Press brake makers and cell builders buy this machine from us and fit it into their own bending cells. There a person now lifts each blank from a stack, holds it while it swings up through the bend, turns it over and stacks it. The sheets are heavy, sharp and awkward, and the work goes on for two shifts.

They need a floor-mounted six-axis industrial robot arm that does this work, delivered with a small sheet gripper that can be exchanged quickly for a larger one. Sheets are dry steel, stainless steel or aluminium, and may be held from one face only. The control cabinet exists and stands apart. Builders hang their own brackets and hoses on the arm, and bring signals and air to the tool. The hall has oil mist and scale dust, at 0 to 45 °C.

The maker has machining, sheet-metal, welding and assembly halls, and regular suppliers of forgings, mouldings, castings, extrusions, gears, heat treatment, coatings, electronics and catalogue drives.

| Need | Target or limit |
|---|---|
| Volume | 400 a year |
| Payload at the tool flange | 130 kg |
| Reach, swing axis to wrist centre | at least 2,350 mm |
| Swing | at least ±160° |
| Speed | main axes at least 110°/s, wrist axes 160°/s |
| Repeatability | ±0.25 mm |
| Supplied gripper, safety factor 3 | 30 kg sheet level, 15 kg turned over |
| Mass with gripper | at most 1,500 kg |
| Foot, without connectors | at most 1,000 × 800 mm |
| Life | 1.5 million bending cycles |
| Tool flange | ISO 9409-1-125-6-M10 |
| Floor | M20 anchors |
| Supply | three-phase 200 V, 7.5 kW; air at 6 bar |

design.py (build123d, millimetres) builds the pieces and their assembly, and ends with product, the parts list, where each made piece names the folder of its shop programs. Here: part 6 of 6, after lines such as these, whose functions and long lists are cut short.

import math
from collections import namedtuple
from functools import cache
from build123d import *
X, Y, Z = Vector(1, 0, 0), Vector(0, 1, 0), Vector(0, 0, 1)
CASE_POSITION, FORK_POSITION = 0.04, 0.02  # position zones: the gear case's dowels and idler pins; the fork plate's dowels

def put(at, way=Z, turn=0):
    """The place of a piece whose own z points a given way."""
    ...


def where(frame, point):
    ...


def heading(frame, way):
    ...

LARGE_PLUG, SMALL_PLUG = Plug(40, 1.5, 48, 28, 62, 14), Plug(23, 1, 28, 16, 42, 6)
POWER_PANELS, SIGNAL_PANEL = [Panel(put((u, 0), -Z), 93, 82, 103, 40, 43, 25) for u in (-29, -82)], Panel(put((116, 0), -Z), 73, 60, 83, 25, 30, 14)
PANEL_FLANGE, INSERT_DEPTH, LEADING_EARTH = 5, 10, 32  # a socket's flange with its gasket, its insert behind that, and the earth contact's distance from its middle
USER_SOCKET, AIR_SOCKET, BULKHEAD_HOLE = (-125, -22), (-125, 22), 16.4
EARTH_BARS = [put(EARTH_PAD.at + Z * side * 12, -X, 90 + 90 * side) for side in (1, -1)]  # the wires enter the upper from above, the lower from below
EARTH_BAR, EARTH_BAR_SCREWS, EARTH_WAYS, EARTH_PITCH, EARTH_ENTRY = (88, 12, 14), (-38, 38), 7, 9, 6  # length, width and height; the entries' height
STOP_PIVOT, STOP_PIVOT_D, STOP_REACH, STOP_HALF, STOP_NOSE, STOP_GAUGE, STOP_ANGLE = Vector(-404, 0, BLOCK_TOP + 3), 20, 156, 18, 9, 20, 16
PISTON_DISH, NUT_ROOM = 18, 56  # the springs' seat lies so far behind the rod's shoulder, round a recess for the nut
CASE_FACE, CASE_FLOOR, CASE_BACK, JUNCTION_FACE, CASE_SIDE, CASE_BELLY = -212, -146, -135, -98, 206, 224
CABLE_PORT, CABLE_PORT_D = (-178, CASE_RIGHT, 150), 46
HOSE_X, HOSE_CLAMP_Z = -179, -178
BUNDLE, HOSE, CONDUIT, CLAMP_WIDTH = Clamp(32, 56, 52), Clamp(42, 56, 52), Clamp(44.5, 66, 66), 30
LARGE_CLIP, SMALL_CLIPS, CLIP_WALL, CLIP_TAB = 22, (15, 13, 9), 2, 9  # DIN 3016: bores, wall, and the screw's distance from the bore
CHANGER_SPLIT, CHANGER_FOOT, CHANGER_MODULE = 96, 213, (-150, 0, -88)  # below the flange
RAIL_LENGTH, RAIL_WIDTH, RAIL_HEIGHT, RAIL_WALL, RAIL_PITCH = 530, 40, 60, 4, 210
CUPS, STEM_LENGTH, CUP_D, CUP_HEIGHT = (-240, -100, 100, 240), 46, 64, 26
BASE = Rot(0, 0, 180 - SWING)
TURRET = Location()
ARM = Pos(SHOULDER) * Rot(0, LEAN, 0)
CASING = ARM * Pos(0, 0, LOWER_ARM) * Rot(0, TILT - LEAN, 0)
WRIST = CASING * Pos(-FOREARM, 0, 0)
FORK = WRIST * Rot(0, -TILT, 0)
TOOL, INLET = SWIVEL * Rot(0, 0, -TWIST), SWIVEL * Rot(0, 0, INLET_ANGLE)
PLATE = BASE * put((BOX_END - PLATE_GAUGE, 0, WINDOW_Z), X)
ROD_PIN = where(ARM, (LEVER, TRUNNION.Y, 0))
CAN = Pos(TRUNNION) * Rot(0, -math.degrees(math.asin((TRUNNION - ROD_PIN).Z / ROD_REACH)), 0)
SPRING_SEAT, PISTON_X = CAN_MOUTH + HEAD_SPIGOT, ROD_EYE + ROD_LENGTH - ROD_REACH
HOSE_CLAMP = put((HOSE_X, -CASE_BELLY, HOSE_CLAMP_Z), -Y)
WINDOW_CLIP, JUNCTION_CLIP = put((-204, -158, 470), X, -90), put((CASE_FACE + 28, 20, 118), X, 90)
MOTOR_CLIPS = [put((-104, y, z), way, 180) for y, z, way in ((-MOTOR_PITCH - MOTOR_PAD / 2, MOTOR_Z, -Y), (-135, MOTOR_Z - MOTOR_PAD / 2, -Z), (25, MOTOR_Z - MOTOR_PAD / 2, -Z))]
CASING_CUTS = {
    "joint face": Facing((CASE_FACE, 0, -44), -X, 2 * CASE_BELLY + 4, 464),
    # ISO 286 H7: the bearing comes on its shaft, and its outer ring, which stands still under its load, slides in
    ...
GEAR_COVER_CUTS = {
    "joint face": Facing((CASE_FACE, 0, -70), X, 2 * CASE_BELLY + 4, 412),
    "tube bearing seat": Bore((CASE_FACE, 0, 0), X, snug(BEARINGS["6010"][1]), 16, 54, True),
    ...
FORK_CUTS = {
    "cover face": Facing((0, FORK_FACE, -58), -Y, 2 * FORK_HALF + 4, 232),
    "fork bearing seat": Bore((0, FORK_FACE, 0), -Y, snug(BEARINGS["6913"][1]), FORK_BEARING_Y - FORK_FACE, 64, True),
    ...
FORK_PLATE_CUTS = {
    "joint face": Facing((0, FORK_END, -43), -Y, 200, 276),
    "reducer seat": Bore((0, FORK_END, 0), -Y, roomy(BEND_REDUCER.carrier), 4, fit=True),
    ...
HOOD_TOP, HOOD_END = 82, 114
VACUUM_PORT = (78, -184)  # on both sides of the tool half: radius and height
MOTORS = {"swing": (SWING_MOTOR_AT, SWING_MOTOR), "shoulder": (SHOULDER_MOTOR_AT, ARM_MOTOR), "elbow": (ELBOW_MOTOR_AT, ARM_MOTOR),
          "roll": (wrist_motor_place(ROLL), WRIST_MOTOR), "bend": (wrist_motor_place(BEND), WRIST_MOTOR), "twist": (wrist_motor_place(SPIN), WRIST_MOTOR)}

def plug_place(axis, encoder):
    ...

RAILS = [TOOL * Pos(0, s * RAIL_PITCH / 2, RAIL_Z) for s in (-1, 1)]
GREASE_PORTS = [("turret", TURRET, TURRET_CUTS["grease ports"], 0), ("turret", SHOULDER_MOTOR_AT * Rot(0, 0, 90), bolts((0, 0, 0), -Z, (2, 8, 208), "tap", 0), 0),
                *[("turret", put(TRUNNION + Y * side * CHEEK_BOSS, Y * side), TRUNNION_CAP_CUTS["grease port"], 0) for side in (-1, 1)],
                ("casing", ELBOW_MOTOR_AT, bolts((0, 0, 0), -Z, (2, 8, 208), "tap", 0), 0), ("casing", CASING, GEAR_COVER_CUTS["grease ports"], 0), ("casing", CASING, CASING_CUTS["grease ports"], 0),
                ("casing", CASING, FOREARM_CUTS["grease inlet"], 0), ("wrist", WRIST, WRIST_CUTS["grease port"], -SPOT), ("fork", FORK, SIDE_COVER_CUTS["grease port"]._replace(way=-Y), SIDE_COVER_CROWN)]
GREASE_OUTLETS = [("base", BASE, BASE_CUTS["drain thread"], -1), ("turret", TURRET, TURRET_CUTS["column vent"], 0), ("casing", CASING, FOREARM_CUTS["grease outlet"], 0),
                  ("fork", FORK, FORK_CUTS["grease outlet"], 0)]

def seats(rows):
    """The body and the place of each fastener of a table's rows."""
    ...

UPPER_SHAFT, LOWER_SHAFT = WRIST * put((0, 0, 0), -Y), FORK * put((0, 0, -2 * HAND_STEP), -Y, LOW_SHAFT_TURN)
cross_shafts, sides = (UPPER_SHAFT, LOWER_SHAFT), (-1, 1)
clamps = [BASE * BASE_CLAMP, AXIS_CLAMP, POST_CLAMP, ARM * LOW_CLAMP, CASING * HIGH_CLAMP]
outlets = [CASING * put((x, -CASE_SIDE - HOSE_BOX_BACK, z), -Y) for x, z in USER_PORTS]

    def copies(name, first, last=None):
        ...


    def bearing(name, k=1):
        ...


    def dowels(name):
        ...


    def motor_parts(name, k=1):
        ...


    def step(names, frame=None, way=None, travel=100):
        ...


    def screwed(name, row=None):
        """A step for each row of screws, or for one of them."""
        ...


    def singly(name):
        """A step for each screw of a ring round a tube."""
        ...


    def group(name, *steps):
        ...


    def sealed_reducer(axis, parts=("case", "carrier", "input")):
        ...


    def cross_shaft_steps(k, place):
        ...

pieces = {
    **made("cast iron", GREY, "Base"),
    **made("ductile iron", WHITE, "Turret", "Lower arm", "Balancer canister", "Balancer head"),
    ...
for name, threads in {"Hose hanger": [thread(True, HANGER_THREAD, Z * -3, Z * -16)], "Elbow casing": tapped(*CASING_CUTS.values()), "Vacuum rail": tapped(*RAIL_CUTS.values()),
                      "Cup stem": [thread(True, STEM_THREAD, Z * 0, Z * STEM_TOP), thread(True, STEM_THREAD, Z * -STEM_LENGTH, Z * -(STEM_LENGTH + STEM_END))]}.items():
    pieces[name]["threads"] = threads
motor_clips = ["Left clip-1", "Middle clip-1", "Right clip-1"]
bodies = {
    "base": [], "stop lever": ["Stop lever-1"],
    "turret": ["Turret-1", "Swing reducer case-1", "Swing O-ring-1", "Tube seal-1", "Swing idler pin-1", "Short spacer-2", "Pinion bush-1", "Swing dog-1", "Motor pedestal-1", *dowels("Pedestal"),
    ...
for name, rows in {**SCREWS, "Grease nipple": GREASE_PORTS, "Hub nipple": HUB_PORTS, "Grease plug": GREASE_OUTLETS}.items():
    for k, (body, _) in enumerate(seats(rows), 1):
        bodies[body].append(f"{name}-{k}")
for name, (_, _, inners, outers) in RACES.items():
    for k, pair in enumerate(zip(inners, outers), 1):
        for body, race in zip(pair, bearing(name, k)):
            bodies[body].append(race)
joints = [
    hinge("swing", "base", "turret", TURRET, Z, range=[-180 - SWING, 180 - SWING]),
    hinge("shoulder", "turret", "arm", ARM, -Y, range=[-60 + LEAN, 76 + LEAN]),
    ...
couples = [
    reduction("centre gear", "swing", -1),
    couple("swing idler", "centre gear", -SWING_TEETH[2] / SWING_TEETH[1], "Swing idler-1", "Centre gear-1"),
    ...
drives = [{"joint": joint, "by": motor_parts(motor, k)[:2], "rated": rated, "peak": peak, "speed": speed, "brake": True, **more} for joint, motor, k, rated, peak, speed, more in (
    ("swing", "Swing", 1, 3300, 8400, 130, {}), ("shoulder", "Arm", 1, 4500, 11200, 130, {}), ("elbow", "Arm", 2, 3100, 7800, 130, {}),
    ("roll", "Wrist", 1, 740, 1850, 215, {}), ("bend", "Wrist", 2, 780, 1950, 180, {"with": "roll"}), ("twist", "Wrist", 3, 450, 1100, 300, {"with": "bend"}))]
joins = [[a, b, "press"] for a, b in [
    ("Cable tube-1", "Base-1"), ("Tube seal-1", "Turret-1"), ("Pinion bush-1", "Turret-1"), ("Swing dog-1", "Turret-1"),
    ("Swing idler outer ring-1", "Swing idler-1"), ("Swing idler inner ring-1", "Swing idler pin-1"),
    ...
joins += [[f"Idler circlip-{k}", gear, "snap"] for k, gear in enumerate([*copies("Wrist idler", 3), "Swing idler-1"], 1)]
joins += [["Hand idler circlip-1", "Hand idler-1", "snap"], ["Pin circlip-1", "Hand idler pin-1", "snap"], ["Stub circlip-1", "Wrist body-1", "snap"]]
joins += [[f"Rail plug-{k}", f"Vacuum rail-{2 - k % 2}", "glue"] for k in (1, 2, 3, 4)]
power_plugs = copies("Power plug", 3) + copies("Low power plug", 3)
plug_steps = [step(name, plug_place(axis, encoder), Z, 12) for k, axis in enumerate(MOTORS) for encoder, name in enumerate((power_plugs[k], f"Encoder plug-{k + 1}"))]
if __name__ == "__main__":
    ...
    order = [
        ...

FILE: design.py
        *[s for k, way in ((1, -Y), (2, Y)) for s in (step(f"Trunnion pin-{k}", TURRET, way), step(f"Trunnion seal-{k}", TURRET, way, 70), step(bearing("Trunnion", k), TURRET, way, 60))],
        # the rod's pin is pressed against the left spacer while the canister still floats between its cheeks
        step("Rod pin-1", TURRET, Y, 200), step("Pin keeper-1", TURRET, Y, 110), *screwed("Keeper screw"),
        step("Trunnion cap-1", TURRET, -Y, 40), step("Trunnion cap-2", TURRET, Y, 40), *screwed("Cap screw"),
        step("Shoulder cover-1", TURRET, Y, 30), *screwed("Hub cover screw", 0),
        group("elbow reducer", *sealed_reducer("elbow")),
        group("casing", step("Elbow casing-1"), step(dowels("Gear cover"), CASING, -X, 30),
              step("@motor plate 2", CASING, Y, 140), *screwed("Motor plate screw", 1), step("@elbow reducer", CASING, Y, 130),
              *screwed("Elbow case bolt"), step("Conduit gland-1", CASING, Y, 40), *screwed("Gland screw"), step(copies("Idler pin", 2), CASING, -X)),
        step("@casing", CASING, -Y, 40), *screwed("Hub bolt", 1), step(copies("Hub nipple", 3, 4), TURRET, Y, 20),
        step("Elbow cover-1", TURRET, Y, 30), *screwed("Hub cover screw", 1),
        *screwed("Blanking screw"), step(motor_parts("Arm", 2), CASING, -Y, 560), *screwed("Arm motor screw", 1),
        *[group(f"idler {k}", step(f"Wrist idler-{k}"), step(bearing("Wrist idler", k), CASING, X, 30), step(f"Idler circlip-{k}", CASING, X, 20)) for k in (1, 2, 3)],
        group("inner shafts", step("Bend tube-1"), step("Rear needle seal-1", CASING, X, 30), step("Rear needle bush-1", CASING, X, 30), step("Tube key-2", CASING, Y, 20),
              step("Bend wheel-1", CASING, X, 30), step("Large thrust bearing-1", CASING, -X, 900), step("Twist shaft-1", CASING, -X, 960),
              step("Middle thrust bearing-1", CASING, X, 50), step("Shaft key-1", CASING, Y, 20), step("Twist wheel-1", CASING, X, 40), step(bearing("Twist shaft"), CASING, X, 30)),
        group("roll tube", step("Roll tube-1"), step(bearing("Roll tube"), CASING, X, 50), step("Tube key-1", CASING, Y, 30), step("Roll wheel-1", CASING, X, 30)),
        step("@idler 3", CASING, -X), step("Long spacer-1", CASING, -X), step("@inner shafts", CASING, -X),
        step("@idler 2", CASING, -X), step("Long spacer-2", CASING, -X), step("@idler 1", CASING, -X), step("Short spacer-1", CASING, -X), step("@roll tube", CASING, -X, 1060),
        group("gear cover", step("Gear cover-1"), step("Gear room seal-1", CASING, X, 40)),
        step("@gear cover", CASING, -X, 1040), *screwed("Gear cover screw"),
        step("Forearm-1", CASING, -X, 920), *singly("Forearm bolt"),
        step("Roll seal-1", CASING, -X, 250),
        group("roll reducer", *sealed_reducer("roll"), step("Roll tube O-ring-1", CASING, X, 60)), step("@roll reducer", CASING, -X, 260), *screwed("Roll case screw"),
        step("Inner seal-1", CASING, -X, 120),
        group("stubs", step("Bend stub-1"), step("Needle bush-1", WRIST, -X, 20), step("Needle bush-2", WRIST, X, 90), step("Needle seal-1", WRIST, X, 80),
              step("Small thrust bearing-2", WRIST, X, 80), step(bearing("Stub front"), WRIST, -X, 40), step(bearing("Stub rear"), WRIST, X, 40), step("Tube key-3", WRIST, Y, 40),
              step("Twist stub-1", WRIST, X, 190), step("Small thrust bearing-1", WRIST, -X, 30), step("Shaft key-2", WRIST, Y, 40)),
        group("bend reducer", *sealed_reducer("bend"), step("Large mitre gear-2", WRIST, -Y, 30)),
        group("upper cross shaft", *cross_shaft_steps(1, UPPER_SHAFT)), group("lower cross shaft", *cross_shaft_steps(2, LOWER_SHAFT)),
        group("hand idler", step("Hand idler-1"), step(bearing("Hand idler"), FORK, -Y, 20), step("Hand idler circlip-1", FORK, -Y, 20),
              step("Hand idler pin-1", FORK, Y, 40), step("Pin circlip-1", FORK, -Y, 20)),
        group("twist reducer", *sealed_reducer("twist"), step("Small mitre gear-4", FORK, Z, 30)),
        group("wrist", step("Wrist body-1"), step("@stubs", WRIST, X, 190), step("Stub circlip-1", WRIST, X, 40), step("Neck seal-1", WRIST, X, 30),
              step("Large mitre gear-1", WRIST, -X, 160), step("Small mitre gear-1", WRIST, -X), step("Nose cap-1", WRIST, -X, 20),
              step("@bend reducer", WRIST, Y, 60), *screwed("Bend case screw"), step("@upper cross shaft", WRIST, -Y, 80), step("Seal sleeve-1", WRIST, -Y, 60),
              step("Bend housing-1", FORK, -Y, 200), step("Fork seal-1", FORK, -Y, 60), step(bearing("Fork"), FORK, -Y, 60),
              step(copies("Fork dowel", 2), FORK, Y, 30), step("Fork plate-1", FORK, Y, 40),
              *screwed("Fork hub screw"), *screwed("Fork foot screw"),
              step("@lower cross shaft", FORK, -Y), step(copies("Hand gear", 2), FORK, -Y, 40), step("@hand idler", FORK, -Y, 50),
              step(bearing("Cover", 1), FORK, -Y, 20), step(bearing("Cover", 2), FORK, -Y, 20), step(dowels("Side cover"), FORK, -Y, 20),
              step("Side cover-1", FORK, -Y, 30), *screwed("Side cover screw"),
              step("@twist reducer", FORK, -Z, 60), *screwed("Twist case screw"), step("Tool flange-1", FORK, -Z, 30), *screwed("Flange screw")),
        # the neck screws' heads face the drum, and take an angled nutrunner
        step("@wrist", CASING, -X, 80), *singly("Neck screw"),
        *[group(f"wrist motor {k}", step(motor_parts("Wrist", k)), step(f"Wrist pinion-{k}", CASING, -X, 60), *screwed("Wrist pinion screw", k - 1)) for k in (1, 2, 3)],
        *[s for k in (1, 2, 3) for s in (step(f"@wrist motor {k}", CASING, X, 420), *screwed("Wrist motor screw", k - 1))],
        *[step(f"Grease nipple-{k}", place, Z, 40) for k, (_, place) in enumerate(seats(GREASE_PORTS), 1)],
        *[step(f"Grease plug-{k}", place, Z, 20) for k, (_, place) in enumerate(seats(GREASE_OUTLETS), 1)],
        step("Conduit bracket-1", CASING, -X, 40), *screwed("Bracket screw"),
        step(copies("Cable clamp", 2, 3), ARM, Y, 40), *screwed("Conduit clamp screw")[1:], step("Hose clamp-1", CASING, -Y, 40), *screwed("Hose clamp screw"),
        *plug_steps[2:], step("Large clip-2", CASING, X, 100), *[step(name, CASING * clip, Z, 30) for name, clip in zip(motor_clips, MOTOR_CLIPS)], *screwed("Clip screw")[1:],
        # the angle is clamped to the harness on the bench, and goes in with it through the open window
        group("harness foot", step("Harness angle-1"), step("Bundle clamp-1", BASE, -Y, 30), *screwed("Bundle clamp screw", 0)),
        step("@harness foot", BASE, -X, 300), *screwed("Angle screw"), step(copies("Earth bar", 2), BASE, -X, 300), *screwed("Earth screw"),
        group("connector plate", step("Connector plate-1"), step([*copies("Power socket", 2), "Signal socket-1"], PLATE, -Z, 30), *screwed("Socket screw"),
              step(["User socket-1", "Air inlet-1"], PLATE, -Z, 30), step(copies("Bulkhead nut", 2), PLATE, Z, 20)),
        group("battery lid", step("Battery lid-1"), step(copies("Standoff", 4), PLATE, Z, 20), step("Battery board-1", PLATE, Z, 20), *screwed("Board screw")),
        step("@connector plate", PLATE, -Z, 60), *screwed("Plate screw"), step("@battery lid", PLATE, -Z, 45), *screwed("Lid screw"),
        step([*copies("Power hood", 2), "Signal hood-1"], PLATE, -Z, 40),
        group("hose box", step("Hose box back-1"), step(copies("Hose box end", 2), CASING, -Y, 30), *screwed("Box back screw"),
              step(["User socket-2", "Air inlet-2"], CASING, -Y, 30), step(copies("Bulkhead nut", 3, 4), CASING, Y, 20)),
        step("@hose box", CASING, -Y, 40), *screwed("Box mount screw"),
        {"put": ["Junction cover-1"], "path": [heading(CASING, X) * 2, heading(CASING, Z) * 300]}, *screwed("Junction screw"),
        step("Hose hanger-1", CASING, -Y, 30), step(["Changer master-1", "Swivel housing-1", "Changer module-1"], TOOL, -Z, 30), *screwed("Changer screw"),
        step("Swivel strap-1", FORK, -X, 30), *screwed("Strap screw"), step("Hose box shell-1", CASING, -Y, 140), *screwed("Box shell screw"),
        group("gripper head", step("Changer tool half-1"), step("Gripper plate-1", TOOL, -Z, 30), *screwed("Gripper screw")),
        group("gripper", step("Cross bar-1"), step(copies("Vacuum rail", 2), TOOL, -Z, 30), step("Cross bar-2", TOOL, Z, 40), *screwed("Rail screw"),
              step(copies("Rail plug", 2), TOOL, X, 20), step(copies("Rail plug", 3, 4), TOOL, -X, 20), step(copies("Rail fitting", 2), TOOL, Z, 20),
              step(copies("Cup stem", 8), TOOL, -Z, 20), step(copies("Suction cup", 8), TOOL, -Z, 20), step(copies("Gripper post", 4), TOOL, Z, 20),
              step("@gripper head", TOOL, Z, 30), *screwed("Post screw")),
        step("@gripper", TOOL, -Z, 80),
    ]

    # ------------------------------------------------------------ wiring
    # The controller stands in a cabinet of its own; its stop circuit opens the contactors and drops the brakes.
    #   0 to 200 V three-phase, from its six amplifiers by two power sockets: shoulder and elbow 42 A (106 for a second) and swing 34 A (87),
    #   each phase by three contacts and three wires of 4 mm2 (14 A each), which join in the motor's terminal box; wrist 3 x 10 A (28) by 2.5 mm2
    #   24 V, from its six brake outputs by the same cables: 1 A for each large brake, 0.5 A for each small one
    #   5 V and serial data, from its servo board by the signal socket: 0.15 A for each encoder
    #   3.6 V, from the battery board: keeps the encoders' counts while the controller is off
    #   24 V, from its I/O board by the user socket: 1 A for the changer's lock, two ejector valves and the vacuum switch; air at 6 bar beside it
    #   earth, by 16 mm2 in each power cable and its leading contact, which bonds hood, socket and plated connector plate: on to a bar on the base's
    #   bare iron, and from there to each motor as much copper as a phase has
    # The first power cable feeds swing and shoulder, the second elbow and wrist. Their cores bundle to 18.3 and 17.5 inside screen and jacket,
    # and among 18 loaded cores one of 4 mm2 bears 15 A.
    # The arm's harness is of loose, fine-stranded wires, and is clamped with the swing at its middle. Half a turn over the 300 mm that lie along
    # the swing axis is 600 degrees a metre: the wires bear 1100, and the screened data pairs 690.
    def cable_end(piece, by, place, **more):
        return {"on": piece, "by": by, "at": place.position, "out": heading(place, Z), **more}

    def plug_end(axis, encoder):
        k = list(MOTORS).index(axis)
        plug = SMALL_PLUG if encoder else MOTORS[axis][1].plug
        motor = motor_parts(*(("Swing", 1), ("Arm", 1), ("Arm", 2), ("Wrist", 1), ("Wrist", 2), ("Wrist", 3))[k])
        return cable_end(motor[2 + encoder], f"M{plug.thread} {plug.poles}", plug_place(axis, encoder) * put((plug.reach, 0, plug.rise), X),
                         drawn=f"Encoder plug-{k + 1}" if encoder else power_plugs[k], keyed="by insert and length of lead", fitted_in_place=k > 1)

    def clamped(piece, place, clamp):
        return {"by": piece, "at": where(place, Z * clamp.height / 2), "along": heading(place, Y)}

    def held(frame, at, along, **more):
        return {"at": where(frame, at), "along": heading(frame, Vector(along).normalized()), **more}

    def led(frame, *points):
        return [where(frame, p) for p in points]

    def sleeved(*via):
        return {"via": via, "cover": "sleeve"}

    def motor_wires(socket, axes):
        """The live wires from one power socket, and the earths from its bar; each has a contact or terminal of its own at both ends."""
        wires = []
        for axis, amps in axes.items():
            count, size, brake_amps = (3, 4, 1) if MOTORS[axis][1].plug is LARGE_PLUG else (1, 2.5, 0.5)
            k, share = list(MOTORS).index(axis) + 1, round(amps / count, 1)
            cores = [(f"U{k}", size, "red", share), (f"V{k}", size, "white", share), (f"W{k}", size, "blue", share), ("PE", size, "green-yellow", 0)] * count
            cores += [(f"BRAKE+{k}", 0.5, "black", brake_amps), (f"BRAKE-{k}", 0.5, "grey", brake_amps)]
            wires += [(net, f"{axis} power.{pin}", f"{mm2} mm2 PTFE flex 600 V {colour}", load) for pin, (net, mm2, colour, load) in enumerate(cores, 1)]
        return [[[net, f"{end} {socket}.{pin}", *rest] for pin, (net, *rest) in enumerate([w for w in wires if (w[0] == "PE") == (end == "earth")], 1)] for end in ("power", "earth")]

    live_wires, earth_wires = zip(motor_wires(1, {"swing": 34, "shoulder": 42}), motor_wires(2, {"elbow": 42, "roll": 10, "bend": 10, "twist": 10}))

    def socket_end(name, k, panel, contacts, amps):
        return cable_end(f"{name} hood-{k}", f"heavy-duty {contacts}", PLATE * Pos(panel.place.position + Z * INSERT_DEPTH), drawn=f"{name} socket-{k}", amps=amps, keyed="by code pins")

    def bar_end(k, first, last):
        """The terminals of an earth bar from the first to the last."""
        bar, middle = BASE * EARTH_BARS[k - 1], (first + last - EARTH_WAYS - 1) / 2 * EARTH_PITCH
        return cable_end(f"Earth bar-{k}", "screw", bar * put((middle, EARTH_BAR[1] / 2, EARTH_ENTRY), Y), row=heading(bar, X), pitch=EARTH_PITCH)

    def encoder_wires(axis, k):
        cores = [(f"+5V_{axis}", "red", 0.15), (f"GND_{axis}", "black", 0.15), (f"BAT{k + 1}", "orange", 0.001), ("GND", "brown", 0.001)]
        return [[net, f"signal.{6 * k + pin}", f"{axis} encoder.{pin}", f"0.25 mm2 PTFE flex 600 V {colour}", load] for pin, (net, colour, load) in enumerate(cores, 1)]

    def encoder_pair(axis, k):
        return {"kind": "1x2x0.14 screened torsion robot cable", "d": 2.9, "from": "signal", "to": f"{axis} encoder",
                "cores": [[f"DATA{pole}{k + 1}", str(6 * k + pin), str(pin), colour, 0.02] for pin, pole, colour in ((5, "+", "blue"), (6, "-", "white"))]}

    user_cores = [("+24V", "brown", 1), ("0V", "blue", 1), ("LOCK", "white", 0.2), ("LOCKED", "green", 0.01), ("SUCK1", "yellow", 0.2), ("SUCK2", "grey", 0.2),
                  ("BLOW", "pink", 0.2), ("VACUUM", "red", 0.01)]
    module_x, _, module_z = CHANGER_MODULE
    arm_harness = {
        "name": "Arm", "after": "Earth screw-1",
        "ends": {**{f"power {k}": socket_end("Power", k, panel, 32, 16) for k, panel in enumerate(POWER_PANELS, 1)}, "signal": socket_end("Signal", 1, SIGNAL_PANEL, 42, 10),
                 "user": cable_end("User socket-1", "solder", PLATE * Pos(*USER_SOCKET, 14), pitch=1.5), "air": cable_end("Air inlet-1", "fitting", PLATE * Pos(*AIR_SOCKET, 14)),
                 "battery": {"board": "Battery board-1", "ref": "J1"}, "earth 1": bar_end(1, 2, EARTH_WAYS), "earth 2": bar_end(2, 2, EARTH_WAYS),
                 **{f"{axis} {kind}": plug_end(axis, encoder) for axis in MOTORS for encoder, kind in enumerate(("power", "encoder"))},
                 "user outlet": cable_end("User socket-2", "solder", outlets[0] * put(Z * -14, -Z), pitch=1.5),
                 "air outlet": cable_end("Air inlet-2", "fitting", outlets[1] * put(Z * -14, -Z))},
        "holds": {**{name: clamped(f"Bundle clamp-{k}", clamps[k - 1], BUNDLE) for k, name in enumerate(("base", "axis"), 1)},
                  **{name: clamped(f"Cable clamp-{k}", clamps[k + 1], CONDUIT) for k, name in enumerate(("post", "low", "high"), 1)},
                  **{name: {"by": piece, "at": where(place, Z * (bore / 2 + CLIP_WALL)), "along": heading(place, Y)} for name, piece, bore, place in (
                      ("window", "Large clip-1", LARGE_CLIP, WINDOW_CLIP), ("junction", "Large clip-2", LARGE_CLIP, CASING * JUNCTION_CLIP),
                      *[(name, motor_clips[k], SMALL_CLIPS[k], CASING * MOTOR_CLIPS[k]) for k, name in enumerate(("left", "under", "right"))])},
                  "gland": held(CASING, Vector(CABLE_PORT) + Y * 12, Y, by="Conduit gland-1"), "notch": held(CASING, (-119, -134, -30), Z)},
        "runs": [sleeved("power 1", 280, "base"), sleeved("power 2", 295, "base"), sleeved("signal", 300, "base"), sleeved("user", 305, "base"), ["air", 305, "base"],
                 ["battery", 200, "signal"], ["earth 1", 140, "base"], ["earth 2", 140, "base"],
                 sleeved("base", 700, *led(BASE, (-110, 0, 55), (0, 0, 160), (0, 0, 320)), "axis"),
                 sleeved("axis", 350, *led(TURRET, (-55, -8, 530), (-160, -55, 490)), "window"),
                 sleeved("window", 125, "swing power"), sleeved("window", 320, *led(TURRET, (-182, -208, 540), (-172, -190, 650)), "swing encoder"),
                 sleeved("window", 220, "shoulder power"), sleeved("window", 325, "shoulder encoder"),
                 sleeved("axis", 345, *led(TURRET, (-50, 50, 530)), "post"),
                 {"via": ["post", 1015, *led(TURRET, (-275, 380, 530), (-290, 460, 730), (-215, 474, 1000)), "low", 850, *led(ARM, (90, 510, 780), (70, 520, 1050)), "high",
                          260, *led(CASING, (-152, 490, 128)), "gland"], "cover": "conduit 34"},
                 sleeved("gland", 365, *led(CASING, (-146, 180, 126)), "junction", 270, *led(CASING, (-120, -105, 85)), "notch"),
                 sleeved("notch", 375, *led(CASING, (-60, -125, -120), (60, -90, -118)), "elbow power"),
                 sleeved("notch", 325, *led(CASING, (-60, -135, -115), (45, -120, -110)), "elbow encoder"),
                 {"via": ["notch", 240, *led(CASING, (-112, -190, -120)), "left", 170, *led(CASING, (-104, -222, -282)), "under", 165, "right"], "cover": "grey sleeve"},
                 sleeved("left", 170, "bend power"), sleeved("left", 235, "bend encoder"), sleeved("under", 205, "twist power"), sleeved("under", 270, "twist encoder"),
                 sleeved("right", 180, "roll power"), sleeved("right", 230, "roll encoder"),
                 sleeved("junction", 270, "user outlet"), ["junction", 270, "air outlet"]],
        "wires": [*[wire for wires in live_wires + earth_wires for wire in wires],
                  *[wire for k, axis in enumerate(MOTORS) for wire in encoder_wires(axis, k)],
                  *[[net, f"battery.{2 * k + pin}", f"signal.{6 * k + 2 + pin}", f"AWG24 {colour}", 0.001]
                    for k in range(len(MOTORS)) for pin, net, colour in ((1, f"BAT{k + 1}", "orange"), (2, "GND", "brown"))],
                  *[[net, f"user.{pin}", f"user outlet.{pin}", f"0.25 mm2 PTFE flex 600 V {colour}", load] for pin, (net, colour, load) in enumerate(user_cores, 1)]],
        "cables": [*[encoder_pair(axis, k) for k, axis in enumerate(MOTORS)], {"kind": "PU hose 8x6", "d": 8, "from": "air", "to": "air outlet"}]}
    # The loop to the tool wears first, and unplugs in the hose box. It is long enough to follow roll and bend to their limits.
    tool_harness = {
        "name": "Tool loop", "after": "Swivel strap-1",
        "ends": {"user": cable_end("User socket-2", "M12 8", outlets[0] * Pos(0, 0, 22), exit=heading(CASING, -Z)),
                 "air": cable_end("Air inlet-2", "fitting", outlets[1] * Pos(0, 0, 22)),
                 "tool": cable_end("Changer module-1", "screw", INLET * put((module_x + 64, 7, module_z), -X), pitch=1.5),
                 "tool air": cable_end("Changer module-1", "fitting", INLET * put((module_x + 64, -7, module_z), -X))},
        "holds": {"box": held(CASING, (HOSE_X, -CASE_BELLY - HOSE.height / 2, -70), Z), "hose": clamped("Hose clamp-1", CASING * HOSE_CLAMP, HOSE),
                  "collar": held(INLET, (module_x + 8, 0, module_z), X, by="Changer module-1")},
        "runs": [["user", 130, "box"], ["air", 170, "box"],
                 {"via": ["box", 109, "hose", 2140, *led(TURRET, (-210, -300, 1485), (-290, -340, 1355), (-485, -375, 1270), (-745, -385, 1250), (-1050, -380, 1290),
                                                     (-1340, -345, 1390), (-1525, -260, 1535), (-1550, -140, 1615)), "collar"], "cover": "conduit 32"},
                 ["collar", 55, "tool"], ["collar", 57, "tool air"]],
        "cables": [{"kind": "8x0.25 torsion robot cable", "d": 6, "from": "user", "to": "tool",
                    "cores": [[net, str(pin), str(pin), colour, load] for pin, (net, colour, load) in enumerate(user_cores, 1)]},
                   {"kind": "PU hose 8x6", "d": 8, "from": "air", "to": "tool air"}]}

    def lead(name, start, end, run, cable):
        """A harness of one cable or hose."""
        return {"name": name, "ends": {"a": start, "b": end}, "runs": [["a", *run, "b"]], "cables": [{**cable, "from": "a", "to": "b"}]}

    def floor_lead(name, start, aside, length, cable):
        """Comes down to the floor; the rest of its way to the controller is left off"""
        end = {"by": "open", "at": where(BASE, (-1025, aside, cable["d"] / 2)), "out": heading(BASE, X)}
        return lead(name, start, end, [length], cable)

    def hood_end(end, panel):
        socket = arm_harness["ends"][end]
        return cable_end(socket["drawn"], socket["by"], PLATE * panel.place * Pos(0, 0, HOOD_END), drawn=socket["on"], amps=socket["amps"], keyed="by code pins")

    def power_cable(k, sizes, aside, length):
        cores = [[net, str(pin), str(pin), f"{wire.split()[-1]} {wire.split()[0]} mm2", amps] for pin, (net, _, _, wire, amps) in enumerate(live_wires[k - 1], 1)]
        cable = {"kind": f"{sizes} screened power cable 600 V", "d": POWER_PANELS[k - 1].cable, "cores": [*cores, ["PE", "PE", "PE", "green-yellow 16 mm2", 0]]}
        return floor_lead(f"Power cable {k}", hood_end(f"power {k}", POWER_PANELS[k - 1]), aside, length, cable)

    def earth_lead(k, length, *points):
        """From a power socket's leading contact to the first terminal of its bar."""
        contact = cable_end(f"Power socket-{k}", "screw", PLATE * Pos(POWER_PANELS[k - 1].place.position + (0, LEADING_EARTH, INSERT_DEPTH)))
        return {"name": f"Earth lead {k}", "after": "Earth screw-1", "ends": {"leading contact": contact, "bar": bar_end(k, 1, 1)},
                "runs": [{"via": ["leading contact", length, *led(BASE, *points), "bar"], "dressed": bool(points)}],
                "wires": [["PE", "leading contact.PE", "bar.1", "16 mm2 flex green-yellow"]]}

    harnesses = [
        arm_harness, tool_harness, earth_lead(1, 330),
        earth_lead(2, 338, (-420, -100, 116), (-350, -138, 100), (-300, -128, 30), (-265, -118, 12), (-240, -112, 22)),
        power_cable(1, "18x4 + 4x0.5 + 1x16", -70, 424), power_cable(2, "9x4 + 9x2.5 + 8x0.5 + 1x16", -120, 424),
        floor_lead("Encoder cable", hood_end("signal", SIGNAL_PANEL), 26, 434, {"kind": "ready-made robot encoder cable", "d": SIGNAL_PANEL.cable, "amps": 1}),
        floor_lead("User cable", cable_end("User socket-1", "M12 8", PLATE * put((*USER_SOCKET, -22), -Z)), -165, 472, {"kind": "ready-made sensor cable", "d": 7, "amps": 1}),
        floor_lead("Air hose", cable_end("Air inlet-1", "fitting", PLATE * put((*AIR_SOCKET, -22), -Z)), -190, 520, {"kind": "black PU hose 8x6", "d": 8}),
        *[lead(f"Vacuum hose {k}", cable_end("Changer tool half-1", "fitting", TOOL * put((0, side * VACUUM_PORT[0], VACUUM_PORT[1]), Y * side)),
               cable_end(f"Rail fitting-{k}", "fitting", RAILS[k - 1] * Pos(0, 0, RAIL_HEIGHT + 18)), [135, *led(TOOL, (0, side * 120, -220))], {"kind": "PU hose 6x4", "d": 6})
          for k, side in enumerate(sides, 1)]]

    def placed(zone, cuts, holes, bores=()):
        """The named holes and bores of one set-up, whose axes lie in zones of that diameter (ISO 1101)."""
        axes = [(at - hole.way * 5, hole.size) for hole in map(cuts.get, holes) for at in hole.points]
        axes += [(Vector(bore.at) - bore.way * 5, bore.d) for bore in map(cuts.get, bores)]
        return {"features": [{"at": at, "d": d, "size": "H7", "position": zone} for at, d in axes]}

    idler_seats = ["left idler pin seat", "right idler pin seat"]
    tolerances = {"Bend housing": placed(FORK_POSITION, FORK_CUTS, ["plate dowel holes"]), "Fork plate": placed(FORK_POSITION, FORK_PLATE_CUTS, ["dowel holes"]),
                  "Elbow casing": placed(CASE_POSITION, CASING_CUTS, ["cover dowel hole", "cover diamond pin hole"], idler_seats),
                  "Gear cover": placed(CASE_POSITION, GEAR_COVER_CUTS, ["dowel holes"], idler_seats)}

    product = {
        "name": "Six-axis press brake tending robot, 130 kg", "yearly": 400,
        "pieces": pieces, "bodies": bodies, "joins": joins, "joints": joints, "couples": couples, "drives": drives, "order": order, "harnesses": harnesses, "tolerances": tolerances,
        "loops": [{"between": ["rod", "arm"], "at": ROD_PIN, "axis": Y}],
        "followers": [{"joint": "stop lever", "between": ["Stop lever-1", "Swing dog-1"], "pushed": True}],
        "stops": [{"joint": "stop lever", "at": side * STOP_ANGLE, "between": ["Stop lever-1", "Base-1"]} for side in sides],
        "springs": [{"copy": f"{name} spring-1", "from": ["canister", where(CAN, (SPRING_SEAT, 0, 0))], "to": ["rod", where(CAN, (PISTON_X + PISTON_DISH, 0, 0))]} for name in ("Outer", "Inner")],
        "tools": [{"on": "Tool flange-1", "at": TOOL.position, "payload_kg": 130}],
        "carries": [{"on": ["Tool flange-1"], "newtons": 1275}],
        "stands": False, "mounted": ["Base-1"], "part_of": "press brake cell",
        "show": [{"move": {"shoulder": 48, "elbow": 15, "bend": 33, "twist": 54}, "seconds": 1.3},
                 {"move": {"swing": -120, "shoulder": 20, "elbow": 5, "bend": 15, "twist": -36}, "seconds": 1.5},
                 {"move": {"shoulder": 42, "elbow": 40, "bend": 55}, "seconds": 1},
                 {"move": {"swing": -190, "shoulder": 15, "elbow": 10, "roll": 180, "bend": 0, "twist": 90}, "seconds": 1.4},
                 {"move": {"swing": 0, "shoulder": 0, "elbow": 0, "roll": 0, "bend": 0, "twist": 0}, "seconds": 2}],
        # 1300 kg, and 25 for hose box, changer and gripper. This gripper is the cell's small one: at 0.6 bar of vacuum its eight cups pull 1100 N
        # and hold 550 N sideways, so that with a safety of three it carries 37 kg level and turns over 18 kg.
        "spec": {"grams": 1325000, "volts": 200, "watts": 7500, "mates": [["Tool flange-1", "PCD 125"]],
                 "flows": [{"of": "air", "bar": 0.6, "in": where(rail, (CUPS[0], 0, -STEM_LENGTH)), "out": where(rail, (0, 0, RAIL_HEIGHT + 12)), "bore": 3} for rail in RAILS]},
    }
